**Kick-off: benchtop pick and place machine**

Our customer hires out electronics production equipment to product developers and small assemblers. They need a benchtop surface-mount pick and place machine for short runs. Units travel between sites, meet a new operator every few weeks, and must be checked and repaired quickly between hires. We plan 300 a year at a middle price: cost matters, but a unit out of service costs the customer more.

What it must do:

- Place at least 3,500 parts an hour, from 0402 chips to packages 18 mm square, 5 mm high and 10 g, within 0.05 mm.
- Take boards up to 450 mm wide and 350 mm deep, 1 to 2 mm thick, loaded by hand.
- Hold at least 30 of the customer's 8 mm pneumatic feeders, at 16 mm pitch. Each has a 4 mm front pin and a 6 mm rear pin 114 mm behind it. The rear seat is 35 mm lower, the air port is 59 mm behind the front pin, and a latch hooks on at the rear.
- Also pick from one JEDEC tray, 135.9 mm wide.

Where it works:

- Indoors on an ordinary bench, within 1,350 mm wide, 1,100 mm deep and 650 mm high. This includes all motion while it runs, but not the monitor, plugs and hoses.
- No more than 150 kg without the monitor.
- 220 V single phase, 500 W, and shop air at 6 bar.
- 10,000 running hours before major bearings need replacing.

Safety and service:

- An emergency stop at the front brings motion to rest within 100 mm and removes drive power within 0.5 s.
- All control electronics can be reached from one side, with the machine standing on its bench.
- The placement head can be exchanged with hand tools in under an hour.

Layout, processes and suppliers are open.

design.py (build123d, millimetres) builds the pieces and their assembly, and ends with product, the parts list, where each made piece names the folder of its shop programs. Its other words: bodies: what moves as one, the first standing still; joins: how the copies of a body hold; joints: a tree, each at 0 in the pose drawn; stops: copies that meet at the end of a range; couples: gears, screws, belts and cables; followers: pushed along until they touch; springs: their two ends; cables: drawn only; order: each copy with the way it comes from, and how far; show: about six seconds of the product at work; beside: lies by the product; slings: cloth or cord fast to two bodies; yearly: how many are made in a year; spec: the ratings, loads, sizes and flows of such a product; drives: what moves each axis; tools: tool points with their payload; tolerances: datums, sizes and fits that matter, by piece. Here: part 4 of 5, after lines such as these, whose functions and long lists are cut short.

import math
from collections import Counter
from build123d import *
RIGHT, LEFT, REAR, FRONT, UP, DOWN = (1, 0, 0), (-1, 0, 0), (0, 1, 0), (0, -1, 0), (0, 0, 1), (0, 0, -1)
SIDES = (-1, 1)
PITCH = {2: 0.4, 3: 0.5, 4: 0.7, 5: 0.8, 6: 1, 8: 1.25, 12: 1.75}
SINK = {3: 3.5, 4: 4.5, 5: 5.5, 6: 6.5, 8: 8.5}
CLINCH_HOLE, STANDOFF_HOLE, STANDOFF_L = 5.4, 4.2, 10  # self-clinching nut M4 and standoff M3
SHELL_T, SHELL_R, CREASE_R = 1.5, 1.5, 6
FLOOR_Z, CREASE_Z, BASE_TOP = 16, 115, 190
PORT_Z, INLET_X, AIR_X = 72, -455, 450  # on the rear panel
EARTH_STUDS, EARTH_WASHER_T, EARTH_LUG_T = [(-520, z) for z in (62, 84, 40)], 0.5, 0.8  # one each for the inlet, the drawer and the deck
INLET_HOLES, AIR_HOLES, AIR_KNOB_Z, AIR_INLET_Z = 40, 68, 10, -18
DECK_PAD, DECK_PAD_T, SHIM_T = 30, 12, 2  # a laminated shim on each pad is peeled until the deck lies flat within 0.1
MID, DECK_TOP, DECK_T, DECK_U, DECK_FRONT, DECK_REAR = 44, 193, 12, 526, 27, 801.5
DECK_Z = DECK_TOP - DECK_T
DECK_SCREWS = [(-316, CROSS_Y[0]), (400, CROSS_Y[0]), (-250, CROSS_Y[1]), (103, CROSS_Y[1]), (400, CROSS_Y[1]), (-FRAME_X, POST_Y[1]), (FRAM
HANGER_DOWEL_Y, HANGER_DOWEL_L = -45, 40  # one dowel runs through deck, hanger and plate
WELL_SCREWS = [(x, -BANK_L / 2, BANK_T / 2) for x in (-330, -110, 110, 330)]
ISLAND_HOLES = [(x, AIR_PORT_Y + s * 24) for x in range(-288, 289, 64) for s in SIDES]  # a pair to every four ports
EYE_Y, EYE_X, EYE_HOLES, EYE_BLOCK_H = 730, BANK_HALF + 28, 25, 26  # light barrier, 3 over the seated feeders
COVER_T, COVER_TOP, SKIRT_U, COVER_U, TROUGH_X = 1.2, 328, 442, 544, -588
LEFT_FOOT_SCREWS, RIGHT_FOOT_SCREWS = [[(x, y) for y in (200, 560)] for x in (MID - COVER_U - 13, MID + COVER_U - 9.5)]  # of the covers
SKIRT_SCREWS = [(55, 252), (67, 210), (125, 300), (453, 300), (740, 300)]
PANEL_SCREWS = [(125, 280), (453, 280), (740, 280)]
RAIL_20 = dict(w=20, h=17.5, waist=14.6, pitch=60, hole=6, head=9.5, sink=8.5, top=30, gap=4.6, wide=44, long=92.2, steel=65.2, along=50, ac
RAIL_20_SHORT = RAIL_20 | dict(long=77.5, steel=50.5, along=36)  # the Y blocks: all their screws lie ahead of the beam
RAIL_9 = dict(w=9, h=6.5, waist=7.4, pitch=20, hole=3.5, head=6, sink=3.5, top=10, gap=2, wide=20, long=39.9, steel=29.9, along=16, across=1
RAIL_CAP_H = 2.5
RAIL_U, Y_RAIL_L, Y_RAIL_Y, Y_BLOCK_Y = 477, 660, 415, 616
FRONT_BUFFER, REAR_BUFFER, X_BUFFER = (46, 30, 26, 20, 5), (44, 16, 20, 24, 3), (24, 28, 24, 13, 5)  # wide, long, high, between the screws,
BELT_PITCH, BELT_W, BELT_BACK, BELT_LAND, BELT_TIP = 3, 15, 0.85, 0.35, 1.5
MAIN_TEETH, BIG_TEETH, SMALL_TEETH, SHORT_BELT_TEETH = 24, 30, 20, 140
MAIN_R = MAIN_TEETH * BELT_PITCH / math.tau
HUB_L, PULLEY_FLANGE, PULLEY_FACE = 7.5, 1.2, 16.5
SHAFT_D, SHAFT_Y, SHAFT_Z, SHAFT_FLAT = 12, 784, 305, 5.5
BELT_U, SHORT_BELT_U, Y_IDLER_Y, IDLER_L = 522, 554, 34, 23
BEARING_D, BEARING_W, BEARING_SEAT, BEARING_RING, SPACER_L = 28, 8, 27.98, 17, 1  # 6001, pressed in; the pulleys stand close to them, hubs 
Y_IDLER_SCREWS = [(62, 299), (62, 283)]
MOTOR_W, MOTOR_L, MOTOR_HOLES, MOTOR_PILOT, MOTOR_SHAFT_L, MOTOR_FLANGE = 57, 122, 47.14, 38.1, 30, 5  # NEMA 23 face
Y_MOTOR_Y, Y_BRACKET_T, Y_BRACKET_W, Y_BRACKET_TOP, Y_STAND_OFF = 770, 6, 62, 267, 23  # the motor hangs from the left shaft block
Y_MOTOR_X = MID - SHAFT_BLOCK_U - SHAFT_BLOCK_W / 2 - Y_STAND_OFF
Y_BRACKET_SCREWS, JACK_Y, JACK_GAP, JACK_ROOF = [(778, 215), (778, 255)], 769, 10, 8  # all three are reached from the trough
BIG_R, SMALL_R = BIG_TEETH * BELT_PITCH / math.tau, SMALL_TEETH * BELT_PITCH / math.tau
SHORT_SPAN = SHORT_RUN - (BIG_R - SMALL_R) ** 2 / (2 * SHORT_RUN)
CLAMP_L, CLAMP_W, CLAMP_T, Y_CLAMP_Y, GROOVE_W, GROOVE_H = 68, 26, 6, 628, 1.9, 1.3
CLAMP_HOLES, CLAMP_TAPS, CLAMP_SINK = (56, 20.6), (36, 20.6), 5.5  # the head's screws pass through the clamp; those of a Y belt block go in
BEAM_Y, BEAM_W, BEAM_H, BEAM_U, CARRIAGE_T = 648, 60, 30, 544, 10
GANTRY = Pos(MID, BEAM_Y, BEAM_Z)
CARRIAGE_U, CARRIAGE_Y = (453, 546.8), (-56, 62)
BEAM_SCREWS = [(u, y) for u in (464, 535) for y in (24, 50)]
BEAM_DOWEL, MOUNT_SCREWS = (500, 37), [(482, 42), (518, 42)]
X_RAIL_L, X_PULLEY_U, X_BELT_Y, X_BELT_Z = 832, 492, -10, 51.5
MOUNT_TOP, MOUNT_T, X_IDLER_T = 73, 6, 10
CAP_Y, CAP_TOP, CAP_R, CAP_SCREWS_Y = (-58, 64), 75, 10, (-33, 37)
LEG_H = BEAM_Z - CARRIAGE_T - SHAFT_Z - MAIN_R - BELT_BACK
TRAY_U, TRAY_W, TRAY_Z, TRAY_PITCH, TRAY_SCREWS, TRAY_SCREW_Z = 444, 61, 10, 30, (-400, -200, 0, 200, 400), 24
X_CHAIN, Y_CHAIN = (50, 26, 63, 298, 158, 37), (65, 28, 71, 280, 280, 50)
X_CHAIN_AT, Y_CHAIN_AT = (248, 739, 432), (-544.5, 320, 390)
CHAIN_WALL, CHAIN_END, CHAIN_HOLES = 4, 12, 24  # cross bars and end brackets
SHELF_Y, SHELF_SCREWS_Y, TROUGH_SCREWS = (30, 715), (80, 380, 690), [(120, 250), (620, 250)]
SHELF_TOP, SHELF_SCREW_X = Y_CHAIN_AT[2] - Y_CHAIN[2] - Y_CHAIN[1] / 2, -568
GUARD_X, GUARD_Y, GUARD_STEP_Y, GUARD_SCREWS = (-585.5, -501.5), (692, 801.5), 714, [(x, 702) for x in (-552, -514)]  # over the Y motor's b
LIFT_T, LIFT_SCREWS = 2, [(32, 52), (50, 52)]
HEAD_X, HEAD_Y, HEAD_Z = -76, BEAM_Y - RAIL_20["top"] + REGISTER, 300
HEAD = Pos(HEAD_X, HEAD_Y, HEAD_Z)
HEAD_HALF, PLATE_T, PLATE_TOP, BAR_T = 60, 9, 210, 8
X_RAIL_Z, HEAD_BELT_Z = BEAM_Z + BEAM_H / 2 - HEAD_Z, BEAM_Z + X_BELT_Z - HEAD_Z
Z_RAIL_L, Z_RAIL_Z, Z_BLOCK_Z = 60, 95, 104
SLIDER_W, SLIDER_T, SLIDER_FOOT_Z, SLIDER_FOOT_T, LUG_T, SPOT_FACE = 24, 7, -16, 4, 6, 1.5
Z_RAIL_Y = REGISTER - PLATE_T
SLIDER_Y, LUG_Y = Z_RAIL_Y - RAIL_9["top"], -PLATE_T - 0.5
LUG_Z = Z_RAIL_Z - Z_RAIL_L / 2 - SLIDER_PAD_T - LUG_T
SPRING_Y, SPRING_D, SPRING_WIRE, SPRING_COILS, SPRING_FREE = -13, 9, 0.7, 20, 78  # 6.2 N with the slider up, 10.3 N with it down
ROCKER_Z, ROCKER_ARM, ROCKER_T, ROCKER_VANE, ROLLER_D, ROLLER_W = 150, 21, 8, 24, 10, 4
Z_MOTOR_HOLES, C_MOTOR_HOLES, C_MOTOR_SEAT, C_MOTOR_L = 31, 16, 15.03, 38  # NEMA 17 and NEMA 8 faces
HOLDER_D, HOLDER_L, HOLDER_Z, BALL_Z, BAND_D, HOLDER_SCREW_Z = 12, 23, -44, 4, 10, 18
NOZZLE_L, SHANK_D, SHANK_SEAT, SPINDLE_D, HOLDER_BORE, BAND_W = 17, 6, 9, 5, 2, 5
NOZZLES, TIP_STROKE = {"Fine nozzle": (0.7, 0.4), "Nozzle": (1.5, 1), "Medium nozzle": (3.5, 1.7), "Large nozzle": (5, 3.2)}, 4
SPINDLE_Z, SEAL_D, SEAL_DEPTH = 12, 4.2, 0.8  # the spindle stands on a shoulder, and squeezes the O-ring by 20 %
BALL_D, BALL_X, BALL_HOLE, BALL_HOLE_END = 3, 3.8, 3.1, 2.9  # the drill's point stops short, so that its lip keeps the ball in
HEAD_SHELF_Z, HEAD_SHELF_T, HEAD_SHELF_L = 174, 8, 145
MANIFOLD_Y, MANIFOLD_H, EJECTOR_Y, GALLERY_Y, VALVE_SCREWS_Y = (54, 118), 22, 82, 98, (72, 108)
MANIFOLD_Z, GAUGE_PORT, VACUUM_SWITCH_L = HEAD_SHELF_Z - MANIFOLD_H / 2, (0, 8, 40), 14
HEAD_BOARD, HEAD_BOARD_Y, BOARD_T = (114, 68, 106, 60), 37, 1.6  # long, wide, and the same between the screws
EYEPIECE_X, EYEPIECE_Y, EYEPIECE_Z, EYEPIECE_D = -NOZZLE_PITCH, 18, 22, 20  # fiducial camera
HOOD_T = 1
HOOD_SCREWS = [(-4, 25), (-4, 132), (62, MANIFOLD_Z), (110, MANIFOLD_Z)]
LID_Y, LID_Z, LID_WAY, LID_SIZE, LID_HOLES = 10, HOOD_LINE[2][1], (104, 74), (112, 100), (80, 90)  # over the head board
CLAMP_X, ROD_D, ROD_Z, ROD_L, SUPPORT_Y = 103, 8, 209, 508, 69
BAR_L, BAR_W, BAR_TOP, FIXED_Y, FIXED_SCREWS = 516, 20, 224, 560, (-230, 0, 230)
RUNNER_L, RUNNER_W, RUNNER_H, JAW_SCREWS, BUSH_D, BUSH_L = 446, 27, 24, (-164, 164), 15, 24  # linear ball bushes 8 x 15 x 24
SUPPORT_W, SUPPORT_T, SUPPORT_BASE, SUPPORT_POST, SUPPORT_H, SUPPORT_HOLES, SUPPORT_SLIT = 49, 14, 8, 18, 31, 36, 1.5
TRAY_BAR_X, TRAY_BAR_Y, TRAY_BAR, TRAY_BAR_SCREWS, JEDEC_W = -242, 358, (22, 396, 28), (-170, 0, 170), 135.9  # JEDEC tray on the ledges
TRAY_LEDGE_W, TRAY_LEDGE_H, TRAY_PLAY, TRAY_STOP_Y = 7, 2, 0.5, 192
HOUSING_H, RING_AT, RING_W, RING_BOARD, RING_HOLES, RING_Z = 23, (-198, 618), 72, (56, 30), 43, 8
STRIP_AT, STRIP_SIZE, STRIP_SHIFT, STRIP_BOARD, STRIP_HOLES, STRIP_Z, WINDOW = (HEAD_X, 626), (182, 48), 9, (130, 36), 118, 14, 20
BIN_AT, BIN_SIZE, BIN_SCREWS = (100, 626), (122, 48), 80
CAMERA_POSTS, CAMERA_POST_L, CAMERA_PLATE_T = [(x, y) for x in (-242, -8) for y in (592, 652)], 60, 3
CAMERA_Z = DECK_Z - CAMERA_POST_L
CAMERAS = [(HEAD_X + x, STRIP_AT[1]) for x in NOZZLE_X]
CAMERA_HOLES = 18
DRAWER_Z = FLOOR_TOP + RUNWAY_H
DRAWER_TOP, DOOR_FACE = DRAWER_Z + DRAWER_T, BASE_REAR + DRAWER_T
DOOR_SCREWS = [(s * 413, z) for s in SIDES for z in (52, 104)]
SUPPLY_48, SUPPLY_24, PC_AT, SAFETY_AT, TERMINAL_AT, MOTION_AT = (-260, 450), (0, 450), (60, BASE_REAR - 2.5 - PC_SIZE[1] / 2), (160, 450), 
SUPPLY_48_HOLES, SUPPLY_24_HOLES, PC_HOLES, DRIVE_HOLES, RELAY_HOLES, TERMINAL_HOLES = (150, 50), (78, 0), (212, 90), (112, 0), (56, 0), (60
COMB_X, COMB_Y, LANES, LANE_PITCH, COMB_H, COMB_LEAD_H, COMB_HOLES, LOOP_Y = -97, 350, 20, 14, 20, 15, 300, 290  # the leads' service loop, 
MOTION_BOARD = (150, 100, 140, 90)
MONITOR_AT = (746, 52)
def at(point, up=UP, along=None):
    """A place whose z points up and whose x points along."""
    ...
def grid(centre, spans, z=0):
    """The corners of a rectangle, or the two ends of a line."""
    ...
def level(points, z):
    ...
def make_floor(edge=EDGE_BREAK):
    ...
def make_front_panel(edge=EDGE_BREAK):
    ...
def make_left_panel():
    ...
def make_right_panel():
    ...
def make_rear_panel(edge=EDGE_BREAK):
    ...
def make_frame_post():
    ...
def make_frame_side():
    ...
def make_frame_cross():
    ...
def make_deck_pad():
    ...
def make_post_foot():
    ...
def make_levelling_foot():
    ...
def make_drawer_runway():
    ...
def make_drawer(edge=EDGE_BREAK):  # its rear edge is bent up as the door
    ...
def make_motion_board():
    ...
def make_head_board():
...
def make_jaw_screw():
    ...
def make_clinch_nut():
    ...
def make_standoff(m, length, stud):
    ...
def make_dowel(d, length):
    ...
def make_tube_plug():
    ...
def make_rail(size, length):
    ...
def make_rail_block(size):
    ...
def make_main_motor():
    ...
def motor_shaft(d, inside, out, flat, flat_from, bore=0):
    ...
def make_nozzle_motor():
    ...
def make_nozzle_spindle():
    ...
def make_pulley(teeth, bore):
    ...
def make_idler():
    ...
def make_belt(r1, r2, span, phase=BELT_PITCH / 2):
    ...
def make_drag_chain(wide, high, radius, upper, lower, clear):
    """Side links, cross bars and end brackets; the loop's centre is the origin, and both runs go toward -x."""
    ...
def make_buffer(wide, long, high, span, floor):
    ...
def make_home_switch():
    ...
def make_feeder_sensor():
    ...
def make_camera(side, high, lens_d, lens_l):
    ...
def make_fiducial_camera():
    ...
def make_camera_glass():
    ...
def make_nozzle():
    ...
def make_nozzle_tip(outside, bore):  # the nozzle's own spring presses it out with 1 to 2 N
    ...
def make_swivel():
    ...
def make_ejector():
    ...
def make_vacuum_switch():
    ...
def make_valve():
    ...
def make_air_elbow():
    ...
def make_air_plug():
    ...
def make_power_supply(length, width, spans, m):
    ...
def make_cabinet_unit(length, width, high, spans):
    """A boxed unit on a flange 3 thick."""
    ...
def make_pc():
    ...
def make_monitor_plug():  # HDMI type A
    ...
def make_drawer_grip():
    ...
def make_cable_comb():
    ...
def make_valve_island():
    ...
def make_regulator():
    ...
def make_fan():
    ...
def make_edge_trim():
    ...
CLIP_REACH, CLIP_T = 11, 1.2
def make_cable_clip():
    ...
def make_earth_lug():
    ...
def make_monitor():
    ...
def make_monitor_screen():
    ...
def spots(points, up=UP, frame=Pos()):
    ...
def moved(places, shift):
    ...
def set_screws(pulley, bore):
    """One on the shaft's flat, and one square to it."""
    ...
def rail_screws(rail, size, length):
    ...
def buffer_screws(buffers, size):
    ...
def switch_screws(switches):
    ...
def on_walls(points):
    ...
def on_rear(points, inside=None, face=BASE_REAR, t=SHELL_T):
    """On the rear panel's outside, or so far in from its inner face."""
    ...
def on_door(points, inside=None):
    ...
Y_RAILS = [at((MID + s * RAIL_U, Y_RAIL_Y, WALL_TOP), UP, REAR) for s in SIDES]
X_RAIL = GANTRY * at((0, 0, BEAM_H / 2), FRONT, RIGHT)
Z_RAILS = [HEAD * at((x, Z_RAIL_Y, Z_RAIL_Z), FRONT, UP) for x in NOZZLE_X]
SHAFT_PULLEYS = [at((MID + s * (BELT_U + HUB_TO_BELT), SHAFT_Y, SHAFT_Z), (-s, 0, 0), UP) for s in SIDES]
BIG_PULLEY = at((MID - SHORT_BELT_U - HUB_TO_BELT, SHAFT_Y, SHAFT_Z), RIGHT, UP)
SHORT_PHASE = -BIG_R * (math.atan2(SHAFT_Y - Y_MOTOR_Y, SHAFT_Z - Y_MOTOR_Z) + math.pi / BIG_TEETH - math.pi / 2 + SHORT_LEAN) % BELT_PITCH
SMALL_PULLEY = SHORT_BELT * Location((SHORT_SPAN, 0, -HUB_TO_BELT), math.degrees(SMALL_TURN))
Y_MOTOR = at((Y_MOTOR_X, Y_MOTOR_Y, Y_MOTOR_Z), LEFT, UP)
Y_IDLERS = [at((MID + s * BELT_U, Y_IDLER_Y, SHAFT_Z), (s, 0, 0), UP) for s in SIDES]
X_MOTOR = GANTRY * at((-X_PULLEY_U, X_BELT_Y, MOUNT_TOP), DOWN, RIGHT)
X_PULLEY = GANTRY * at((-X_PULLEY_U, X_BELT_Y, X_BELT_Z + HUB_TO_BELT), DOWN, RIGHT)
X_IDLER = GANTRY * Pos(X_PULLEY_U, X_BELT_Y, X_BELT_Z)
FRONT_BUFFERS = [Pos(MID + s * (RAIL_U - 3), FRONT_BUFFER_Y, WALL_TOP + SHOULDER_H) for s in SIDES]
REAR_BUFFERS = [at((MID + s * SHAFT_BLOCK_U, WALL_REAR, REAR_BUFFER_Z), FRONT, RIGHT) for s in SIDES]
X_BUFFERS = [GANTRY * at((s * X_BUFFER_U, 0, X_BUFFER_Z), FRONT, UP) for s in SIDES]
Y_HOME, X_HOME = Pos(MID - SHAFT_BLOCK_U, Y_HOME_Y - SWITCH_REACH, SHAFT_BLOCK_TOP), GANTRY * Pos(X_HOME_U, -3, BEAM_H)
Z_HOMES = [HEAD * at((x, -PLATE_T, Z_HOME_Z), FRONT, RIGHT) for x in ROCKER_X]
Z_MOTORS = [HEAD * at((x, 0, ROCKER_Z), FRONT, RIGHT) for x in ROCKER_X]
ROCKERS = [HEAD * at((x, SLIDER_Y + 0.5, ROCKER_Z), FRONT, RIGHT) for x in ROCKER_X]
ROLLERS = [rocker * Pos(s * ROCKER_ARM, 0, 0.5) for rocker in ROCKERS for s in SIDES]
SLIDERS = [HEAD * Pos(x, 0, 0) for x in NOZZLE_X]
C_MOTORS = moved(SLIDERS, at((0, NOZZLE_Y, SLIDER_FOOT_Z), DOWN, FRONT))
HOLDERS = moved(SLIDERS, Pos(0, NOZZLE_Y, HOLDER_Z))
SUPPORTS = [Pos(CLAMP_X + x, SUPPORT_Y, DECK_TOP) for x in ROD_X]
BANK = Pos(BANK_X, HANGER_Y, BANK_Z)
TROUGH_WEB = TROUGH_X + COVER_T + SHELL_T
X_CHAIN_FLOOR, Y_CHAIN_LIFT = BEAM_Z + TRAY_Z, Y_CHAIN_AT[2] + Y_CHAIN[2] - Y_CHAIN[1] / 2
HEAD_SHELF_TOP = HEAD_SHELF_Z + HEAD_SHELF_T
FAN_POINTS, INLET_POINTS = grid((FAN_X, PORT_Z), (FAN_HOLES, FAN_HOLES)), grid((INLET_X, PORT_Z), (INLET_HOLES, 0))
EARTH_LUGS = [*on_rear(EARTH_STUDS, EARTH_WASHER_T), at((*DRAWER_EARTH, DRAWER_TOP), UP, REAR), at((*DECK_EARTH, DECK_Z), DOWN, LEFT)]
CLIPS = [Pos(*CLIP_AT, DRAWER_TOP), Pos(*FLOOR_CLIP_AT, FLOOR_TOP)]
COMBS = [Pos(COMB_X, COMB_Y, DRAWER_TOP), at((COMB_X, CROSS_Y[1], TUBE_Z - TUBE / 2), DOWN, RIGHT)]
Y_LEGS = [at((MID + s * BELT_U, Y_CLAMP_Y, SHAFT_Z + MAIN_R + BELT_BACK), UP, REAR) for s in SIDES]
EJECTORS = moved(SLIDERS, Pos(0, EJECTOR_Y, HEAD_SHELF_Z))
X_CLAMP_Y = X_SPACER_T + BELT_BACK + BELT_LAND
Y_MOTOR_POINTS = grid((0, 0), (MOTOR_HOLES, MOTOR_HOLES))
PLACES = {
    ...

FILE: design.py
    "Left cover": [Pos(MID, 0, BASE_TOP)], "Right cover": [Pos(MID, 0, BASE_TOP)], "Trough cover": [Pos(MID, 0, BASE_TOP)],
    "Left skirt": [Pos(MID - SKIRT_U - COVER_T / 2, 0, 0)], "Right skirt": [Pos(MID + SKIRT_U + COVER_T / 2, 0, 0)],
    "Wall panel": [Pos(MID + s * (SKIRT_U + COVER_T / 2), 0, 0) for s in SIDES], "Chain shelf": [Pos(0, 0, BASE_TOP)], "Belt guard": [Pos(0, 0, SHELF_TOP)],
    "Shelf clinch nut": spots([(TROUGH_WEB, y, z) for y, z in TROUGH_SCREWS], RIGHT) + spots(level(Y_CHAIN_ENDS + GUARD_SCREWS, SHELF_TOP - SHELL_T), DOWN),
    "Y drag chain": [at(Y_CHAIN_AT, UP, FRONT)], "X drag chain": [Pos(X_CHAIN_AT)],
    "Left carriage plate": [GANTRY], "Right carriage plate": [GANTRY], "Beam": [GANTRY],
    "Beam dowel": spots([(s * BEAM_DOWEL[0], BEAM_DOWEL[1], -CARRIAGE_T) for s in SIDES], UP, GANTRY),
    "Y belt block": Y_LEGS,
    "Belt clamp": [at((MID + s * BELT_U, Y_CLAMP_Y, SHAFT_Z + MAIN_R - BELT_LAND), UP, REAR) for s in SIDES] + [HEAD * at((0, X_CLAMP_Y, HEAD_BELT_Z), FRONT, RIGHT)],
    "X rail": [X_RAIL], "X rail block": [X_RAIL * Pos(HEAD_X - MID, 0, 0)], "X motor mount": [GANTRY], "X motor pulley": [X_PULLEY],
    "X idler plate": [GANTRY * Pos(X_PULLEY_U, X_BELT_Y, BEAM_H)], "X belt": [GANTRY * Pos(-X_PULLEY_U, X_BELT_Y, X_BELT_Z)],
    "Motor cap": [GANTRY * Pos(-CARRIAGE_U[1], 0, 0)], "Idler cap": [GANTRY * Pos(CARRIAGE_U[0], 0, 0)],
    "Motor cap side": [GANTRY * Pos(-CARRIAGE_U[1] - COVER_T, 0, 0)], "Idler cap side": [GANTRY * Pos(CARRIAGE_U[1], 0, 0)],
    "Cap inner side": [GANTRY * Pos(-CARRIAGE_U[0], 0, 0), GANTRY * Pos(CARRIAGE_U[0] - COVER_T, 0, 0)],
    "Chain tray": [GANTRY], "Tray clinch nut": spots(level(X_CHAIN_FIXED, X_CHAIN_FLOOR - COVER_T), DOWN), "Chain bracket": [GANTRY],
    "Bracket clinch nut": spots(level(Y_CHAIN_ENDS, Y_CHAIN_LIFT - LIFT_T), DOWN),
    "Head plate": [HEAD], "X belt block": [HEAD * at((0, 0, HEAD_BELT_Z), REAR, RIGHT)], "Spring bar": [HEAD],
    "Spring guide": moved(SLIDERS, Pos(0, SPRING_Y, BAR_T)), "Return spring": moved(SLIDERS, Pos(0, SPRING_Y, BAR_T)),
    "Z rail": Z_RAILS, "Z rail block": moved(Z_RAILS, Pos(Z_BLOCK_Z - Z_RAIL_Z, 0, 0)), "Slider": SLIDERS, "Slider pad": moved(SLIDERS, Pos(0, 0, LUG_Z + LUG_T)),
    "Z motor": Z_MOTORS, "Z motor stator": Z_MOTORS, "Z motor leads": Z_MOTORS, "Z motor shaft": moved(Z_MOTORS, Rot(0, 0, 180)), "Rocker": ROCKERS, "Roller": ROLLERS, "Roller washer": moved(ROLLERS, Pos(0, 0, -0.5)),
    "Nozzle motor": C_MOTORS, "Nozzle spindle": C_MOTORS, "Swivel fitting": moved(C_MOTORS, at((0, 0, -C_MOTOR_L - 1), DOWN)),
    **{name + part: [holder] for name, holder in zip(NOZZLES, HOLDERS) for part in ("", " tip")},
    "Nozzle holder": HOLDERS, "Holder seal": moved(HOLDERS, Pos(0, 0, SPINDLE_Z - SEAL_DEPTH / 2)), "Holder band": moved(HOLDERS, Pos(0, 0, BALL_Z)),
    "Holder ball": [holder * at((s * BALL_X, 0, BALL_Z), (s, 0, 0)) for holder in HOLDERS for s in SIDES],
    "Head shelf": [HEAD], "Air manifold": [HEAD], "Solenoid valve": moved(SLIDERS, Pos(0, GALLERY_Y, HEAD_SHELF_Z - MANIFOLD_H)),
    "Vacuum ejector": EJECTORS, "Vacuum switch": moved(EJECTORS, at(GAUGE_PORT, REAR, RIGHT)),
    "Air elbow": [HEAD * at((HEAD_HALF, GALLERY_Y, MANIFOLD_Z), RIGHT, REAR)], "Air plug": [HEAD * at((-HEAD_HALF, GALLERY_Y, MANIFOLD_Z), LEFT)],
    "Head board post": spots(level(HEAD_BOARD_POSTS, HEAD_SHELF_TOP), UP, HEAD), "Head board": [HEAD * Pos(0, HEAD_BOARD_Y, HEAD_SHELF_TOP + 8)],
    "Camera clamp": [HEAD * Pos(EYEPIECE_X, 0, EYEPIECE_Z)], "Fiducial camera": [HEAD * Pos(EYEPIECE_X, EYEPIECE_Y, EYEPIECE_Z)],
    "Head cover band": [HEAD], "Head cover left": [HEAD * Pos(-HEAD_HALF - HOOD_T, 0, 0)], "Head cover right": [HEAD * Pos(HEAD_HALF, 0, 0)],
    "Head cover lid": [HEAD * Pos(0, LID_Y, LID_Z)], "Head cover clinch nut": spots(level(LID_SCREWS, LID_Z - HOOD_T), DOWN, HEAD),
    "Monitor": [Pos(*MONITOR_AT, 0)], "Monitor screen": [Pos(*MONITOR_AT, 0)],
}

# Every set screw, idler axle and ball plunger, the jaw's screws and all screws on the gantry and the head go in with medium thread lock.
SCREWS = {
    "Door screw": ("ISO7380 M4x6", on_door(DOOR_SCREWS)),
    "Clip screw": ("ISO7380 M4x8", moved(CLIPS, Pos(0, 0, 2 * CLIP_T))),
    "Comb screw": ("ISO7380 M4x8", spots(grid((0, 0), (COMB_HOLES, 0), 3), UP, COMBS[1])),
    "Grip screw": ("ISO7380 M4x8", on_door(GRIP_SCREWS, 0)),
    "Drive supply screw": ("ISO7380 M4x6", spots(grid(SUPPLY_48, SUPPLY_48_HOLES, DRAWER_Z), DOWN)),
    "Logic supply screw": ("ISO7380 M3x6", spots(grid(SUPPLY_24, SUPPLY_24_HOLES, DRAWER_Z), DOWN)),
    "Unit screw": ("ISO7380 M4x8", spots(level(UNIT_SCREWS, DRAWER_TOP + 3))),
    "Motion board screw": ("ISO7380 M3x6", spots(grid(MOTION_AT, MOTION_BOARD[2:], DRAWER_Z + STANDOFF_L + BOARD_T))),
    "Inlet screw": ("ISO10642 M3x10", moved(on_rear(INLET_POINTS), Pos(0, 0, IEC_INLET_SWITCH_T + 0.16))),
    "Fan screw": ("ISO7380 M4x35", on_door(FAN_POINTS)),
    "Regulator screw": ("ISO7380 M4x8", on_rear(grid((AIR_X, PORT_Z), (0, AIR_HOLES)))),
    "Earth screw": ("ISO7380 M4x10", on_rear(EARTH_STUDS)),
    "Bonding screw": ("ISO7380 M4x6", moved(EARTH_LUGS[3:], Pos(0, 0, EARTH_LUG_T))),
    "Deck screw": ("ISO4762 M8x16", spots(level(DECK_SCREWS, DECK_TOP - SINK[8]))),
    "Wall screw": ("ISO4762 M6x25", spots(level(WALL_SCREWS + SHAFT_BLOCK_SCREWS, DECK_Z), DOWN)),
    "Hanger screw": ("ISO4762 M6x45", spots(level(HANGER_SCREWS, DECK_TOP - SINK[6]))),
    "Well screw": ("ISO7380 M4x8", spots([(x, y - SHELL_T, z) for x, y, z in WELL_SCREWS], FRONT, BANK)),
    "Island screw": ("ISO4762 M4x16", spots(level(ISLAND_HOLES, -5), DOWN, BANK)),
    "Sensor screw": ("ISO4762 M3x50", spots(level(EYE_SCREWS, DECK_TOP + EYE_BLOCK_H + 14))),
    "Camera screw": ("ISO7380 M3x8", spots([p for c in CAMERAS + [RING_AT] for p in grid(c, (0, CAMERA_HOLES), CAMERA_Z - CAMERA_PLATE_T)], DOWN)),
    "Camera plate screw": ("ISO7380 M4x8", spots(level(CAMERA_POSTS, CAMERA_Z - CAMERA_PLATE_T), DOWN)),
    "Housing screw": ("ISO4762 M4x30", spots(level(HOUSING_SCREWS, DECK_TOP + HOUSING_H - SINK[4]))),
    "Light board screw": ("ISO7380 M3x6", spots(grid(RING_AT, (RING_HOLES, 0), DECK_TOP + RING_Z + BOARD_T) + grid(STRIP_AT, (STRIP_HOLES, 0), DECK_TOP + STRIP_Z + BOARD_T))),
    "Bin screw": ("ISO7380 M4x14", spots(grid(BIN_AT, (BIN_SCREWS, 0), DECK_TOP + 4))),
    "Fixed bar screw": ("ISO4762 M5x35", spots(level(BAR_SCREWS, BAR_TOP - SINK[5]))),
    "Tray bar screw": ("ISO4762 M5x30", spots(level(TRAY_BAR_HOLES, DECK_TOP + TRAY_BAR[2] - SINK[5]))),
    "Tray stop screw": ("ISO4762 M3x6", [Pos(TRAY_BAR_X + s * (JEDEC_W + TRAY_PLAY - TRAY_LEDGE_W) / 2, TRAY_BAR_Y + TRAY_STOP_Y, DECK_TOP + TRAY_BAR[2] - TRAY_LEDGE_H) for s in SIDES]),
    "Support screw": ("ISO4762 M5x16", spots(level(SUPPORT_SCREWS, DECK_TOP + SUPPORT_BASE))),
    "Pinch screw": ("ISO4762 M3x14", moved(SUPPORTS, at((SUPPORT_POST / 2 - SINK[3], 0, SUPPORT_H - 5), RIGHT))),
    "Handle screw": ("ISO4762 M4x16", spots(level(HANDLE_POSTS, DECK_Z), DOWN)),
    "Y bracket screw": ("ISO4762 M5x40", spots([(Y_MOTOR_X - Y_BRACKET_T, y, z) for y, z in Y_BRACKET_SCREWS], LEFT)),
    "Jack screw": ("ISO4762 M4x20", [Pos(Y_MOTOR_X - Y_BRACKET_T / 2, JACK_Y, Y_BRACKET_TOP + 20)]),
    "Y motor screw": ("ISO4762 M5x12", spots(level(Y_MOTOR_POINTS, -MOTOR_FLANGE), DOWN, Y_MOTOR)),
    "Shaft set screw": ("ISO4026 M4x4", [p for pulley in SHAFT_PULLEYS + [BIG_PULLEY] for p in set_screws(pulley, SHAFT_D)]),
    "Y motor set screw": ("ISO4026 M4x4", set_screws(SMALL_PULLEY, 8)),
    "X motor set screw": ("ISO4026 M4x4", set_screws(X_PULLEY, 8)),
    "Y idler plate screw": ("ISO7380 M5x25", [at((MID + s * (BELT_U - IDLER_L / 2), y, z), (s, 0, 0)) for s in SIDES for y, z in Y_IDLER_SCREWS]),
    "Y idler axle": ("ISO4762 M6x35", moved(Y_IDLERS, Pos(0, 0, IDLER_L / 2))),
    "Y rail screw": ("ISO4762 M5x20", [p for rail in Y_RAILS for p in rail_screws(rail, RAIL_20, Y_RAIL_L)]),
    "Front buffer screw": ("ISO4762 M4x12", buffer_screws(FRONT_BUFFERS, FRONT_BUFFER)),
    "Rear buffer screw": ("ISO7380 M4x10", buffer_screws(REAR_BUFFERS, REAR_BUFFER)),
    "Y switch screw": ("ISO4762 M3x12", switch_screws([Y_HOME])),
    "Skirt screw": ("ISO7380 M4x8", on_walls(SKIRT_SCREWS)),
    "Wall panel screw": ("ISO7380 M4x8", on_walls(PANEL_SCREWS)),
    "Cover foot screw": ("ISO7380 M4x6", spots(level(LEFT_FOOT_SCREWS + RIGHT_FOOT_SCREWS, BASE_TOP + COVER_T))),
    "Chain shelf screw": ("ISO7380 M4x6", spots([(SHELF_SCREW_X, y, BASE_TOP + SHELL_T) for y in SHELF_SCREWS_Y])),
    "Trough screw": ("ISO7380 M4x6", spots([(TROUGH_X, y, z) for y, z in TROUGH_SCREWS], LEFT)),
    "Guard screw": ("ISO7380 M4x6", spots(level(GUARD_SCREWS, SHELF_TOP + COVER_T))),
    "Y chain foot screw": ("ISO7380 M4x8", spots(level(Y_CHAIN_ENDS, SHELF_TOP + CHAIN_WALL))),
    "Y chain head screw": ("ISO7380 M4x8", spots(level(Y_CHAIN_ENDS, Y_CHAIN_LIFT + CHAIN_WALL))),
    "Carriage screw": ("ISO4762 M5x10", spots([p for s in SIDES for p in level(carriage_holes(s)[0], -SINK[5])], UP, GANTRY)),
    "Y clamp screw": ("ISO4762 M3x20", [p for leg in Y_LEGS for p in spots(grid((0, 0), CLAMP_TAPS, LEG_H - CLAMP_SINK), UP, leg)]),
    "Belt block screw": ("ISO4762 M5x20", spots([p for s in SIDES for p in carriage_holes(s)[1]], UP, GANTRY)),
    "Beam screw": ("ISO4762 M6x30", spots([(s * u, y, BEAM_H - 8) for s in SIDES for u, y in BEAM_SCREWS], UP, GANTRY)),
    "X rail screw": ("ISO4762 M5x20", rail_screws(X_RAIL, RAIL_20, X_RAIL_L)),
    "X buffer screw": ("ISO4762 M4x12", buffer_screws(X_BUFFERS, X_BUFFER)),
    "X switch screw": ("ISO4762 M3x12", switch_screws([X_HOME])),
    "Mount screw": ("ISO4762 M5x50", spots([(-u, y, MOUNT_TOP - SINK[5]) for u, y in MOUNT_SCREWS], UP, GANTRY)),
    "X motor screw": ("ISO4762 M5x12", spots(level(Y_MOTOR_POINTS, -MOTOR_FLANGE), DOWN, X_MOTOR)),
    "X idler plate screw": ("ISO4762 M5x20", spots([(u, y, BEAM_H + X_IDLER_T) for u, y in MOUNT_SCREWS], UP, GANTRY)),
    "X idler axle": ("ISO4762 M6x35", [X_IDLER * Pos(0, 0, IDLER_L / 2)]),
    "Tray screw, thread lock": ("ISO7380 M4x8", spots([(x, BEAM_W + COVER_T, TRAY_SCREW_Z) for x in TRAY_SCREWS], REAR, GANTRY)),
    "Cap screw": ("ISO7380 M4x8", [GANTRY * at((s * (CARRIAGE_U[1] + COVER_T), y, -CARRIAGE_T / 2), (s, 0, 0)) for s in SIDES for y in CAP_SCREWS_Y]),
    "Chain bracket screw": ("ISO7380 M4x10", spots([(-CARRIAGE_U[1] - COVER_T - LIFT_T, y, z) for y, z in LIFT_SCREWS], LEFT, GANTRY)),
    "X chain foot screw": ("ISO7380 M4x8", spots(level(X_CHAIN_FIXED, X_CHAIN_FLOOR + CHAIN_WALL))),
    "X chain head screw": ("ISO7380 M4x10", spots(level(X_CHAIN_MOVING, HEAD_Z + HEAD_SHELF_TOP + CHAIN_WALL))),
    "Head plate screw, thread lock": ("ISO4762 M5x8", spots(facing(X_BLOCK_SCREWS, 5 - PLATE_T), FRONT, HEAD)),
    "X clamp screw": ("ISO4762 M3x20", spots(facing(X_CLAMP_SCREWS, X_CLAMP_Y + CLAMP_T), REAR, HEAD)),
    "Z rail screw": ("ISO4762 M3x8", [p for rail in Z_RAILS for p in rail_screws(rail, RAIL_9, Z_RAIL_L)]),
    "Z motor screw": ("ISO4762 M3x8", spots(facing(Z_MOTOR_SCREWS, Z_RAIL_Y + SINK[3]), FRONT, HEAD)),
    "Z switch screw": ("ISO4762 M3x12", switch_screws(Z_HOMES)),
    "Head shelf screw": ("ISO4762 M4x16", spots(facing(SHELF_FIXINGS, Z_RAIL_Y), FRONT, HEAD)),
    "Manifold screw": ("ISO4762 M4x12", spots(level(MANIFOLD_SCREWS, HEAD_SHELF_TOP - SINK[4]), UP, HEAD)),
    "Valve screw": ("ISO4762 M2x12", spots(level(VALVE_SCREWS, HEAD_SHELF_Z - MANIFOLD_H - 8), DOWN, HEAD)),
    "Head board screw": ("ISO7380 M3x6", spots(level(HEAD_BOARD_POSTS, HEAD_SHELF_TOP + 8 + BOARD_T), UP, HEAD)),
    "Camera clamp screw": ("ISO4762 M3x10", spots(facing(EYEPIECE_SCREWS, Z_RAIL_Y + SINK[3]), FRONT, HEAD)),
    "Camera set screw": ("ISO4026 M4x8", [HEAD * at((EYEPIECE_X - 18, EYEPIECE_Y, EYEPIECE_Z), LEFT)]),
    "Spring bar screw": ("ISO4762 M4x16", spots(BAR_FIXINGS, DOWN, HEAD)),
    "Spring guide screw": ("ISO7380 M4x14", spots(GUIDE_FIXINGS, DOWN, HEAD)),
    "Head cover screw": ("ISO7380 M4x6", [HEAD * at((s * (HEAD_HALF + HOOD_T), y, z), (s, 0, 0)) for s, count in ((-1, 4), (1, 3)) for y, z in HOOD_SCREWS[:count]]),
    "Head lid screw": ("ISO7380 M4x6", spots(level(LID_SCREWS, LID_Z + HOOD_T), UP, HEAD)),
    "Rocker set screw": ("ISO4026 M3x6", moved(ROCKERS, at((0, -8, -ROCKER_T / 2), FRONT))),
    "Roller screw": ("ISO7380 M3x10", moved(ROLLERS, Pos(0, 0, ROLLER_W))),
    "Slider screw": ("ISO7380 M3x8", [p for slider in SLIDERS for p in spots(facing(grid((0, Z_BLOCK_Z), (RAIL_9["across"], RAIL_9["along"])), SLIDER_Y - SLIDER_T + SPOT_FACE), FRONT, slider)]),
    "Nozzle motor screw": ("ISO4762 M2x6", [p for motor in C_MOTORS for p in spots(grid((0, 0), (C_MOTOR_HOLES, C_MOTOR_HOLES), SLIDER_FOOT_T), UP, motor)]),
    "Holder set screw": ("ISO4026 M3x3", moved(HOLDERS, at((0, -5.2, HOLDER_SCREW_Z), FRONT))),
}
BOUGHT_SCREWS = {name: size for name, (size, _) in SCREWS.items()}
PLACES |= {name: places for name, (_, places) in SCREWS.items()}


def placed(name, part):
    return [place * part for place in PLACES[name]]


if __name__ == "__main__":
    assembly = Compound(children=[
        *placed("Floor", make_floor()),  # Floor
        *placed("Front panel", make_front_panel()),  # Front panel
        *placed("Left panel", make_left_panel()),  # Left panel
        *placed("Right panel", make_right_panel()),  # Right panel
        *placed("Rear panel", make_rear_panel()),  # Rear panel
        *placed("Post foot", make_post_foot()),  # Post foot
        *placed("Frame post", make_frame_post()),  # Frame post
        *placed("Frame side", make_frame_side()),  # Frame side
        *placed("Frame cross", make_frame_cross()),  # Frame cross
        *placed("Tube plug", make_tube_plug()),  # Tube plug
        *placed("Deck pad", make_deck_pad()),  # Deck pad
        *placed("Deck shim", ring(8.4, 28, 0, SHIM_T)),  # Deck shim
        *placed("Levelling foot", make_levelling_foot()),  # Levelling foot
        *placed("Drawer runway", make_drawer_runway()),  # Drawer runway
        *placed("Keeper screw", make_keeper_screw()),  # Keeper screw
        *placed("Drawer", make_drawer()),  # Drawer
        *placed("Drawer clinch nut", make_clinch_nut()),  # Drawer clinch nut
        *placed("Rear clinch nut", make_clinch_nut()),  # Rear clinch nut
        *placed("Floor clinch nut", make_clinch_nut()),  # Floor clinch nut
        *placed("Cable clip", make_cable_clip()),  # Cable clip
        *placed("Cable comb", make_cable_comb()),  # Cable comb
        *placed("Drawer grip", make_drawer_grip()),  # Drawer grip
        *placed("Drive supply", make_power_supply(215, 115, SUPPLY_48_HOLES, 4)),  # Drive supply
        *placed("Logic supply", make_power_supply(159, 97, SUPPLY_24_HOLES, 3)),  # Logic supply
        *placed("Industrial PC", make_pc()),  # Industrial PC
        *placed("Monitor plug", make_monitor_plug()),  # Monitor plug
        *placed("Stepper drive", make_cabinet_unit(100, 76, 34, DRIVE_HOLES)),  # Stepper drive
        *placed("Safety relay", make_cabinet_unit(99, 114, 23, DRIVE_HOLES)),  # Safety relay
        *placed("Drive contactor", make_cabinet_unit(45, 58, 57, RELAY_HOLES)),  # Drive contactor
        *placed("Mains terminal", make_cabinet_unit(48, 30, 22, TERMINAL_HOLES)),  # Mains terminal
        *placed("Motion board post", ring(3, STANDOFF_HOLE, 0, STANDOFF_L)),  # Motion board post
        *placed("Motion board", make_motion_board()),  # Motion board
        *placed("Stop button", make_emergency_stop_body()),  # Stop button
        *placed("Stop button mushroom", make_emergency_stop_head()),  # Stop button mushroom
        *placed("Stop button nut", make_emergency_stop_nut()),  # Stop button nut
        *placed("Stop button contacts", make_emergency_stop_contacts()),  # Stop button contacts
        *placed("Start button", make_panel_push_button_body()),  # Start button
        *placed("Start button cap", make_panel_push_button_button()),  # Start button cap
        *placed("Start button nut", make_panel_push_button_nut()),  # Start button nut
        *placed("Mains inlet", make_iec_inlet_switch_inlet()),  # Mains inlet
        *placed("Mains switch rocker", make_iec_inlet_switch_rocker()),  # Mains switch rocker
        *placed("Inlet nut", make_lock_nut(3)),  # Inlet nut
        *placed("Fan", make_fan()),  # Fan
        *placed("Fan nut", make_lock_nut(4)),  # Fan nut
        *placed("Air regulator", make_regulator()),  # Air regulator
        *placed("Earth washer", ring(4.3, 8, 0, EARTH_WASHER_T)),  # Earth washer
        *placed("Earth lug", make_earth_lug()),  # Earth lug
        *placed("Earth nut", make_lock_nut(4)),  # Earth nut
        *placed("Left clinch nut", make_clinch_nut()),  # Left clinch nut
        *placed("Right clinch nut", make_clinch_nut()),  # Right clinch nut
        *placed("Edge trim", make_edge_trim()),  # Edge trim
        *placed("Deck", make_deck()),  # Deck
        *placed("Wall dowel", make_dowel(6, 20)),  # Wall dowel
        *placed("Left wall", make_left_wall()),  # Left wall
        *placed("Right wall", make_right_wall()),  # Right wall
        *placed("Shaft block", make_shaft_block()),  # Shaft block
        *placed("Shaft bearing outer ring", ring(BEARING_RING + 0.2, BEARING_D, 0, BEARING_W)),  # Shaft bearing outer ring
        *placed("Shaft bearing inner ring", ring(SHAFT_D, BEARING_RING + 0.1, 0, BEARING_W)),  # Shaft bearing inner ring
        *placed("Shaft spacer", ring(SHAFT_D + 0.1, BEARING_RING, 0, SPACER_L)),  # Shaft spacer
        *placed("Cross shaft", make_cross_shaft()),  # Cross shaft
        *placed("Shaft pulley", make_pulley(MAIN_TEETH, SHAFT_D)),  # Shaft pulley
        *placed("Reduction pulley", make_pulley(BIG_TEETH, SHAFT_D)),  # Reduction pulley
        *placed("Y motor bracket", make_y_motor_bracket()),  # Y motor bracket
        *placed("Y tension block", make_y_tension_block()),  # Y tension block
        *placed("Main motor", make_main_motor()),  # Main motor
        *placed("Main motor shaft", motor_shaft(8, 60, MOTOR_SHAFT_L, 3.5, 4)),  # Main motor shaft
        *placed("Y motor pulley", make_pulley(SMALL_TEETH, 8)),  # Y motor pulley
        *placed("Y motor belt", make_belt(BIG_R, SMALL_R, SHORT_SPAN, SHORT_PHASE)),  # Y motor belt
        *placed("Y idler plate", make_y_idler_plate()),  # Y idler plate
        *placed("Idler pulley", make_idler()),  # Idler pulley
        *placed("Idler sleeve", ring(6, 9, -IDLER_L / 2, IDLER_L / 2)),  # Idler sleeve
        *placed("Y belt", make_belt(MAIN_R, MAIN_R, SHAFT_Y - Y_IDLER_Y)),  # Y belt
        *placed("Y rail", make_rail(RAIL_20, Y_RAIL_L)),  # Y rail
        *placed("Y rail block", make_rail_block(RAIL_20_SHORT)),  # Y rail block

        *placed("Y rail cap", make_dowel(RAIL_20["head"], RAIL_CAP_H)),  # Y rail cap
        *placed("Front buffer", make_buffer(*FRONT_BUFFER)),  # Front buffer
        *placed("Rear buffer", make_buffer(*REAR_BUFFER)),  # Rear buffer
        *placed("X buffer", make_buffer(*X_BUFFER)),  # X buffer
        *placed("Y home switch", make_home_switch()),  # Y home switch
        *placed("Home switch", make_home_switch()),  # Home switch
        *placed("Feeder hanger", make_feeder_hanger()),  # Feeder hanger
        *placed("Feeder plate", make_feeder_plate()),  # Feeder plate
        *placed("Feeder well front", make_feeder_well_front()),  # Feeder well front
        *placed("Feeder valve island", make_valve_island()),  # Feeder valve island
        *placed("Hanger dowel", make_dowel(6, HANGER_DOWEL_L)),  # Hanger dowel
        *placed("Island seal", Torus(3.25, 0.75)),  # Island seal
        *placed("Feeder seal", Torus(3.25, 0.75)),  # Feeder seal
        *placed("Sensor block", make_sensor_block()),  # Sensor block
        *placed("Feeder sensor", make_feeder_sensor()),  # Feeder sensor
        *placed("Camera post", make_standoff(4, CAMERA_POST_L, 8)),  # Camera post
        *placed("Camera plate", make_camera_plate()),  # Camera plate
        *placed("Fast camera", make_camera(26, 26, 14, 20)),  # Fast camera
        *placed("Precision camera", make_camera(29, 30, 30, 38)),  # Precision camera
        *placed("Ring light housing", make_ring_housing()),  # Ring light housing
        *placed("Ring light board", make_ring_light_board()),  # Ring light board
        *placed("Strip light housing", make_strip_housing()),  # Strip light housing
        *placed("Strip light board", make_strip_light_board()),  # Strip light board
        *placed("Camera glass", make_camera_glass()),  # Camera glass
        *placed("Reject bin", make_reject_bin()),  # Reject bin
        *placed("Fixed bar", make_fixed_bar()),  # Fixed bar
        *placed("Rod support", make_rod_support()),  # Rod support
        *placed("Clamp rod", make_dowel(ROD_D, ROD_L)),  # Clamp rod
        *placed("Clamp runner", make_clamp_runner()),  # Clamp runner
        *placed("Clamp jaw", make_clamp_jaw()),  # Clamp jaw
        *placed("Clamp bush", ring(ROD_D + 0.02, BUSH_D, 0, BUSH_L)),  # Clamp bush
        *placed("Jaw screw", make_jaw_screw()),  # Jaw screw
        *placed("Jaw spring", make_jaw_spring()),  # Jaw spring
        *placed("Ball plunger", make_ball_plunger_body()),  # Ball plunger
        *placed("Plunger ball", make_ball_plunger_ball()),  # Plunger ball
        *placed("Tray bar", make_tray_bar()),  # Tray bar
        *placed("Handle post", make_handle_post()),  # Handle post
        *placed("Handle", make_handle()),  # Handle
        *placed("Left cover", make_left_cover()),  # Left cover
        *placed("Right cover", make_right_cover()),  # Right cover
        *placed("Trough cover", make_trough_cover()),  # Trough cover
        *placed("Left skirt", make_skirt()),  # Left skirt
        *placed("Right skirt", make_skirt()),  # Right skirt
        *placed("Wall panel", make_wall_panel()),  # Wall panel
        *placed("Chain shelf", make_chain_shelf()),  # Chain shelf
        *placed("Belt guard", make_belt_guard()),  # Belt guard
        *placed("Shelf clinch nut", make_clinch_nut()),  # Shelf clinch nut
        *placed("Y drag chain", make_drag_chain(*Y_CHAIN)),  # Y drag chain
        *placed("X drag chain", make_drag_chain(*X_CHAIN)),  # X drag chain
        *placed("Left carriage plate", make_left_carriage()),  # Left carriage plate
        *placed("Right carriage plate", make_right_carriage()),  # Right carriage plate
        *placed("Beam", make_beam()),  # Beam
        *placed("Beam dowel", make_dowel(5, 20)),  # Beam dowel
        *placed("Y belt block", make_y_belt_block()),  # Y belt block
        *placed("Belt clamp", make_belt_clamp()),  # Belt clamp
        *placed("X rail", make_rail(RAIL_20, X_RAIL_L)),  # X rail
        *placed("X rail block", make_rail_block(RAIL_20)),  # X rail block
        *placed("X rail cap", make_dowel(RAIL_20["head"], RAIL_CAP_H)),  # X rail cap
        *placed("X motor mount", make_x_motor_mount()),  # X motor mount
        *placed("X motor pulley", make_pulley(MAIN_TEETH, 8)),  # X motor pulley
        *placed("X idler plate", make_x_idler_plate()),  # X idler plate
        *placed("X belt", make_belt(MAIN_R, MAIN_R, 2 * X_PULLEY_U)),  # X belt
        *placed("Motor cap", make_motor_cap()),  # Motor cap
        *placed("Idler cap", make_idler_cap()),  # Idler cap
        *placed("Motor cap side", make_motor_cap_side()),  # Motor cap side
        *placed("Idler cap side", make_idler_cap_side()),  # Idler cap side
        *placed("Cap inner side", make_cap_inner_side()),  # Cap inner side
        *placed("Chain tray", make_chain_tray()),  # Chain tray
        *placed("Tray clinch nut", make_clinch_nut()),  # Tray clinch nut
        *placed("Chain bracket", make_chain_bracket()),  # Chain bracket
        *placed("Bracket clinch nut", make_clinch_nut()),  # Bracket clinch nut
        *placed("Head plate", make_head_plate()),  # Head plate
        *placed("X belt block", make_x_belt_block()),  # X belt block
        *placed("Spring bar", make_spring_bar()),  # Spring bar
        *placed("Spring guide", make_spring_guide()),  # Spring guide
        *placed("Return spring", make_return_spring()),  # Return spring
        *placed("Z rail", make_rail(RAIL_9, Z_RAIL_L)),  # Z rail
        *placed("Z rail block", make_rail_block(RAIL_9)),  # Z rail block
        *placed("Slider", make_slider()),  # Slider
        *placed("Slider pad", make_slider_pad()),  # Slider pad
        *placed("Z motor", make_stepper_nema_caps()),  # Z motor
        *placed("Z motor stator", make_stepper_nema_stator()),  # Z motor stator
        *placed("Z motor leads", make_stepper_nema_leads()),  # Z motor leads
        *placed("Z motor shaft", make_stepper_nema_shaft()),  # Z motor shaft
        *placed("Rocker", make_rocker()),  # Rocker
        *placed("Roller", ring(3, ROLLER_D, 0, ROLLER_W)),  # Roller
        *placed("Roller washer", ring(3, 5, 0, 0.5)),  # Roller washer
        *placed("Nozzle motor", make_nozzle_motor()),  # Nozzle motor
        *placed("Nozzle spindle", make_nozzle_spindle()),  # Nozzle spindle
        *placed("Swivel fitting", make_swivel()),  # Swivel fitting
        *placed("Nozzle holder", make_nozzle_holder()),  # Nozzle holder
        *placed("Fine nozzle", make_nozzle()),  # Fine nozzle
        *placed("Fine nozzle tip", make_nozzle_tip(*NOZZLES["Fine nozzle"])),  # Fine nozzle tip
        *placed("Nozzle", make_nozzle()),  # Nozzle
        *placed("Nozzle tip", make_nozzle_tip(*NOZZLES["Nozzle"])),  # Nozzle tip
        *placed("Medium nozzle", make_nozzle()),  # Medium nozzle
        *placed("Medium nozzle tip", make_nozzle_tip(*NOZZLES["Medium nozzle"])),  # Medium nozzle tip
        *placed("Large nozzle", make_nozzle()),  # Large nozzle
        *placed("Large nozzle tip", make_nozzle_tip(*NOZZLES["Large nozzle"])),  # Large nozzle tip
        *placed("Holder seal", Torus(1.5, 0.5)),  # Holder seal
        *placed("Holder band", ring(BAND_D, BAND_D + 2, -BAND_W / 2, BAND_W / 2)),  # Holder band
        *placed("Holder ball", Sphere(BALL_D / 2)),  # Holder ball
        *placed("Head shelf", make_head_shelf()),  # Head shelf
        *placed("Air manifold", make_manifold()),  # Air manifold
        *placed("Solenoid valve", make_valve()),  # Solenoid valve
        *placed("Vacuum ejector", make_ejector()),  # Vacuum ejector
        *placed("Vacuum switch", make_vacuum_switch()),  # Vacuum switch
        *placed("Air elbow", make_air_elbow()),  # Air elbow
        *placed("Air plug", make_air_plug()),  # Air plug
        *placed("Head board post", make_standoff(3, 8, 6)),  # Head board post
        *placed("Head board", make_head_board()),  # Head board
        *placed("Camera clamp", make_camera_clamp()),  # Camera clamp
        *placed("Fiducial camera", make_fiducial_camera()),  # Fiducial camera
        *placed("Head cover band", make_head_cover_band()),  # Head cover band
        *placed("Head cover left", make_head_cover_left()),  # Head cover left
        *placed("Head cover right", make_head_cover_right()),  # Head cover right
        *placed("Head cover lid", make_head_cover_lid()),  # Head cover lid
        *placed("Head cover clinch nut", make_clinch_nut()),  # Head cover clinch nut
        *placed("Monitor", make_monitor()),  # Monitor
        *placed("Monitor screen", make_monitor_screen()),  # Monitor screen
        *placed("Door screw", make_screw("Door screw")),  # Door screw
        *placed("Clip screw", make_screw("Clip screw")),  # Clip screw
        *placed("Comb screw", make_screw("Comb screw")),  # Comb screw
        *placed("Grip screw", make_screw("Grip screw")),  # Grip screw
        *placed("Drive supply screw", make_screw("Drive supply screw")),  # Drive supply screw
        *placed("Logic supply screw", make_screw("Logic supply screw")),  # Logic supply screw
        *placed("Unit screw", make_screw("Unit screw")),  # Unit screw
        *placed("Motion board screw", make_screw("Motion board screw")),  # Motion board screw
        *placed("Inlet screw", make_screw("Inlet screw")),  # Inlet screw
        *placed("Fan screw", make_screw("Fan screw")),  # Fan screw
        *placed("Regulator screw", make_screw("Regulator screw")),  # Regulator screw
        *placed("Earth screw", make_screw("Earth screw")),  # Earth screw
        *placed("Bonding screw", make_screw("Bonding screw")),  # Bonding screw
        *placed("Deck screw", make_screw("Deck screw")),  # Deck screw
        *placed("Wall screw", make_screw("Wall screw")),  # Wall screw
        *placed("Hanger screw", make_screw("Hanger screw")),  # Hanger screw
        *placed("Well screw", make_screw("Well screw")),  # Well screw
        *placed("Island screw", make_screw("Island screw")),  # Island screw
        *placed("Sensor screw", make_screw("Sensor screw")),  # Sensor screw
        *placed("Camera screw", make_screw("Camera screw")),  # Camera screw
        *placed("Camera plate screw", make_screw("Camera plate screw")),  # Camera plate screw
        *placed("Housing screw", make_screw("Housing screw")),  # Housing screw
        *placed("Light board screw", make_screw("Light board screw")),  # Light board screw
        *placed("Bin screw", make_screw("Bin screw")),  # Bin screw
        *placed("Fixed bar screw", make_screw("Fixed bar screw")),  # Fixed bar screw
        *placed("Tray bar screw", make_screw("Tray bar screw")),  # Tray bar screw
        *placed("Tray stop screw", make_screw("Tray stop screw")),  # Tray stop screw
        *placed("Support screw", make_screw("Support screw")),  # Support screw
        *placed("Pinch screw", make_screw("Pinch screw")),  # Pinch screw
        *placed("Handle screw", make_screw("Handle screw")),  # Handle screw
        *placed("Y bracket screw", make_screw("Y bracket screw")),  # Y bracket screw
        *placed("Jack screw", make_screw("Jack screw")),  # Jack screw
        *placed("Y motor screw", make_screw("Y motor screw")),  # Y motor screw
        *placed("Shaft set screw", make_screw("Shaft set screw")),  # Shaft set screw
        *placed("Y motor set screw", make_screw("Y motor set screw")),  # Y motor set screw
        *placed("X motor set screw", make_screw("X motor set screw")),  # X motor set screw
        *placed("Y idler plate screw", make_screw("Y idler plate screw")),  # Y idler plate screw
        *placed("Y idler axle", make_screw("Y idler axle")),  # Y idler axle
        *placed("Y rail screw", make_screw("Y rail screw")),  # Y rail screw
        *placed("Front buffer screw", make_screw("Front buffer screw")),  # Front buffer screw
        *placed("Rear buffer screw", make_screw("Rear buffer screw")),  # Rear buffer screw
        *placed("Y switch screw", make_screw("Y switch screw")),  # Y switch screw
        *placed("Skirt screw", make_screw("Skirt screw")),  # Skirt screw
        *placed("Wall panel screw", make_screw("Wall panel screw")),  # Wall panel screw
        *placed("Cover foot screw", make_screw("Cover foot screw")),  # Cover foot screw
        *placed("Chain shelf screw", make_screw("Chain shelf screw")),  # Chain shelf screw
        *placed("Trough screw", make_screw("Trough screw")),  # Trough screw
        *placed("Guard screw", make_screw("Guard screw")),  # Guard screw
        *placed("Y chain foot screw", make_screw("Y chain foot screw")),  # Y chain foot screw
        *placed("Y chain head screw", make_screw("Y chain head screw")),  # Y chain head screw
        *placed("Carriage screw", make_screw("Carriage screw")),  # Carriage screw
        *placed("Y clamp screw", make_screw("Y clamp screw")),  # Y clamp screw
        *placed("Belt block screw", make_screw("Belt block screw")),  # Belt block screw
        *placed("Beam screw", make_screw("Beam screw")),  # Beam screw
        *placed("X rail screw", make_screw("X rail screw")),  # X rail screw
        *placed("X buffer screw", make_screw("X buffer screw")),  # X buffer screw
        *placed("X switch screw", make_screw("X switch screw")),  # X switch screw
        *placed("Mount screw", make_screw("Mount screw")),  # Mount screw
        *placed("X motor screw", make_screw("X motor screw")),  # X motor screw
        *placed("X idler plate screw", make_screw("X idler plate screw")),  # X idler plate screw
        *placed("X idler axle", make_screw("X idler axle")),  # X idler axle
        *placed("Tray screw, thread lock", make_screw("Tray screw, thread lock")),  # Tray screw, thread lock
        *placed("Cap screw", make_screw("Cap screw")),  # Cap screw
        *placed("Chain bracket screw", make_screw("Chain bracket screw")),  # Chain bracket screw
        *placed("X chain foot screw", make_screw("X chain foot screw")),  # X chain foot screw
        *placed("X chain head screw", make_screw("X chain head screw")),  # X chain head screw
        *placed("Head plate screw, thread lock", make_screw("Head plate screw, thread lock")),  # Head plate screw, thread lock
        *placed("X clamp screw", make_screw("X clamp screw")),  # X clamp screw
        *placed("Z rail screw", make_screw("Z rail screw")),  # Z rail screw
        *placed("Z motor screw", make_screw("Z motor screw")),  # Z motor screw
        *placed("Z switch screw", make_screw("Z switch screw")),  # Z switch screw
        *placed("Head shelf screw", make_screw("Head shelf screw")),  # Head shelf screw
        *placed("Manifold screw", make_screw("Manifold screw")),  # Manifold screw
        *placed("Valve screw", make_screw("Valve screw")),  # Valve screw
        *placed("Head board screw", make_screw("Head board screw")),  # Head board screw
        *placed("Camera clamp screw", make_screw("Camera clamp screw")),  # Camera clamp screw
        *placed("Camera set screw", make_screw("Camera set screw")),  # Camera set screw
        *placed("Spring bar screw", make_screw("Spring bar screw")),  # Spring bar screw
        *placed("Spring guide screw", make_screw("Spring guide screw")),  # Spring guide screw
        *placed("Head cover screw", make_screw("Head cover screw")),  # Head cover screw
        *placed("Head lid screw", make_screw("Head lid screw")),  # Head lid screw
        *placed("Rocker set screw", make_screw("Rocker set screw")),  # Rocker set screw
        *placed("Roller screw", make_screw("Roller screw")),  # Roller screw
        *placed("Slider screw", make_screw("Slider screw")),  # Slider screw
        *placed("Nozzle motor screw", make_screw("Nozzle motor screw")),  # Nozzle motor screw
        *placed("Holder set screw", make_screw("Holder set screw")),  # Holder set screw
    ])


# ---------------------------------------------------------------- product
def every(*names):
    return [f"{name}-{k + 1}" for name in names for k in range(len(PLACES[name]))]


def share(k, parts, *names):
    """The copies that belong to the k-th of so many like units."""
    return [copy for name in names for n in [len(PLACES[name]) // parts] for copy in every(name)[k * n:(k + 1) * n]]


def put(copies, way=UP, travel=60):
    return {"put": every(copies) if isinstance(copies, str) and copies in PLACES else [copies] if isinstance(copies, str) else copies, "from": list(way), "travel": travel}


def fit(*items, travel=None):
    """Steps for screws, nuts and pins: each goes in along its own axis."""
    steps = []
    for item in items:
        ways = {}
        for copy in every(item) if isinstance(item, str) else item:
            name, _, number = copy.rpartition("-")
            way = tuple(round(v, 4) + 0 for v in Plane(PLACES[name][int(number) - 1]).z_dir)
            ways.setdefault(way, []).append(copy)
        steps += [put(copies, way, travel or (int(BOUGHT_SCREWS[name].split("x")[1]) + 2 if name in SCREWS else 12)) for way, copies in ways.items()]
    return steps


def led_in(copies, *moves):
    return {"put": every(copies) if isinstance(copies, str) else copies, "path": [list(move) for move in moves]}


def group(name, steps, way=UP, travel=100):
    return [{"group": name, "steps": steps}, put(["@" + name], way, travel)]


def laid(copies):
    return {"put": every(copies) if isinstance(copies, str) else copies, "in_place": "threaded"}


def made(material, finish, *names):
    return {name: {"folder": name.lower().replace(" ", "_"), "material": material, "finish": finish} for name in names}


def bought(what, material, finish, grams, threads=(), **more):
    return {"bought": what, "material": material, "finish": finish, "grams": grams, **({"threads": list(threads)} if threads else {}), **more}


def threads(points, way, d, length, male=False, pitch=None):
    return [{"male": male, "d": d, "pitch": pitch or PITCH[d], "from": list(p), "to": list(Vector(p) + Vector(way) * length)} for p in points]


def guide(name, what, size, rail_grams, block_grams):
    taps = threads(grid((0, 0), (size["along"], size["across"]), size["top"]), DOWN, size["m"], size["deep"])
    return {name: bought(what, "bearing steel", "ground steel", rail_grams), name + " block": bought(what, "bearing steel", "ground steel", block_grams, taps)}


def pulley(teeth, bore, grams, profile="HTD 3M"):
    taps = threads([(bore / 2, 0, HUB_L / 2)], RIGHT, 4, 4) + threads([(0, bore / 2, HUB_L / 2)], REAR, 4, 4)
    return bought(f"timing pulley {profile}, {teeth} teeth, 15 mm belt, bore {bore}", "aluminium 6061", "aluminium", grams, taps)


def belt(length, grams, profile="HTD 3M"):
    return bought(f"timing belt {profile}, 3 mm pitch, 15 wide, {length} long", "rubber", "black rubber", grams, flexible=True)


def standoff(m, length, stud, grams):
    taps = threads([(0, 0, length)], DOWN, m, 2 * m) + threads([(0, 0, 0)], DOWN, m, stud, True)
    return bought(f"hexagon standoff M{m} x {length}, male-female", "brass", "brass", grams, taps)


def hinge(name, on, place, axis, **more):
    return {"name": name, "type": "hinge", "on": on, "moves": name, "at": list(place.position), "axis": list(axis), **more}


def slide(name, on, moves, place, axis, travel, **more):
    return {"name": name, "type": "slide", "on": on, "moves": moves, "at": list(place.position), "axis": list(axis), "range": list(travel), **more}


def spring(name, k, seat, moved_body, length):
    place = PLACES[name][k]
    return {"copy": f"{name}-{k + 1}", "from": [seat, list(place.position)], "to": [moved_body, list((place * Pos(0, 0, length)).position)]}


def inside(name, *point):
    """A point of a piece's first copy."""
    return list((PLACES[name][0] * Pos(point)).position)


def cable(d, finish, *runs):
    """Each run is a body, its frame, and the route's corners in that frame; a corner's fourth number is its radius."""
    corners = [(body, (frame * Pos(*p[:3])).position, p[3] if len(p) > 3 else 5 * d) for body, frame, *route in runs for p in route]
    legs = [b[1] - a[1] for a, b in zip(corners, corners[1:])]
    room = [leg.length / (1 if k in (0, len(legs) - 1) else 2) for k, leg in enumerate(legs)]
    ways = [leg.normalized() for leg in legs]
    through = [(*corners[0][:2], ways[0])]
    for k, (body, p, radius) in enumerate(corners[1:-1]):
        back = min(radius * math.tan(math.radians(ways[k].get_angle(ways[k + 1])) / 2), room[k], room[k + 1])
        through += [(body, p - ways[k] * back, ways[k]), (body, p + ways[k + 1] * back, ways[k + 1])]
    through.append((*corners[-1][:2], ways[-1]))
    kept = [t for t, after in zip(through, through[1:]) if (t[1] - after[1]).length > 1] + through[-1:]
    return {"d": d, "finish": finish, "through": [[body, [round(v, 1) for v in p], [round(v, 3) for v in way]] for body, p, way in kept]}


O = (0, 0, 0)
ALU, STEEL, SHEET = "aluminium 6061-T6", "mild steel S235", "steel DC01"
WHITE, BLUE, BLACK, YELLOW = "#f1f1ef paint", "#2550dc paint", "#1f2026 paint", "#e3cf2a plastic"
MAIN_MOTOR = "closed-loop stepper motor NEMA 23, 57 x 122 with 1000-line encoder, 2.2 N m, 48 V 4 A"
Z_MOTOR = "NEMA stepper motor 17, 42 x 40, D shaft 5, 0.42 N m"
C_MOTOR = "hollow-shaft stepper motor NEMA 8, 20 x 38, 0.03 N m"
IDLER = "toothed idler pulley HTD 3M, 24 teeth, 15 mm belt, on two ball bearings"
STOP = "emergency stop button 22 mm, 40 mm head, twist release, 2 NC"
START, MAINS = "panel push button 22 mm, momentary, flush, 5 A", "IEC appliance inlet with switch and fuse, C14, 10 A, screwed"  # its fuse is T5A
PLUNGER = "ball plunger M12 x 26, socket, steel, 30 to 55 N"
MONITOR = "LCD monitor on its stand, 12 V 15 W"
PIECES = {
    **made(SHEET, WHITE, "Floor", "Front panel", "Left panel", "Right panel", "Rear panel"),
    **made(STEEL, WHITE, "Post foot", "Frame post", "Frame side", "Frame cross", "Deck pad", "Drawer runway"),
    **made(STEEL, BLACK, "Y motor bracket"), **made("rubber NBR", "black rubber", "Slider pad"),
    **made("galvanised steel DX51D", "zinc steel", "Drawer", "Feeder well front"), **made(STEEL, "zinc steel", "Camera plate"),
    **made(SHEET, BLUE, "Right cover", "Trough cover", "Right skirt", "Chain shelf", "Motor cap", "Idler cap", "Motor cap side", "Idler cap side", "Cap inner side"),
    **made(SHEET, BLACK, "Left cover", "Wall panel", "Belt guard", "Chain tray", "Chain bracket", "Head cover band", "Head cover left", "Head cover right", "Head cover lid"),
    "Left skirt": {"folder": "right_skirt", "material": SHEET, "finish": BLACK},
    **made("aluminium 6063-T6", "aluminium", "Left wall", "Right wall"),
    **made(ALU, "aluminium", "Deck", "Shaft block", "Y tension block", "Y idler plate", "Feeder hanger", "Feeder plate", "Sensor block", "Fixed bar", "Rod support", "Clamp runner",
           "Clamp jaw", "Tray bar", "Left carriage plate", "Right carriage plate", "Beam", "Y belt block", "X belt block", "Belt clamp", "X motor mount", "X idler plate",
           "Rocker", "Head shelf", "Air manifold"),
    **made(ALU, "black anodised aluminium", "Ring light housing", "Strip light housing", "Reject bin", "Head plate", "Spring bar", "Slider", "Camera clamp"),
    **made("hardened shaft steel", "ground steel", "Cross shaft"), **made("stainless steel 303", "stainless steel", "Spring guide"),
    **made("brass C360", "brass", "Nozzle holder"), **made("brass C360", "chrome", "Handle post"), **made(STEEL, "chrome", "Handle"),
    **made("spring steel", "steel", "Return spring", "Jaw spring"), **made("FR4", "green plastic", "Motion board", "Head board"), **made("FR4", "black plastic", "Ring light board", "Strip light board"),
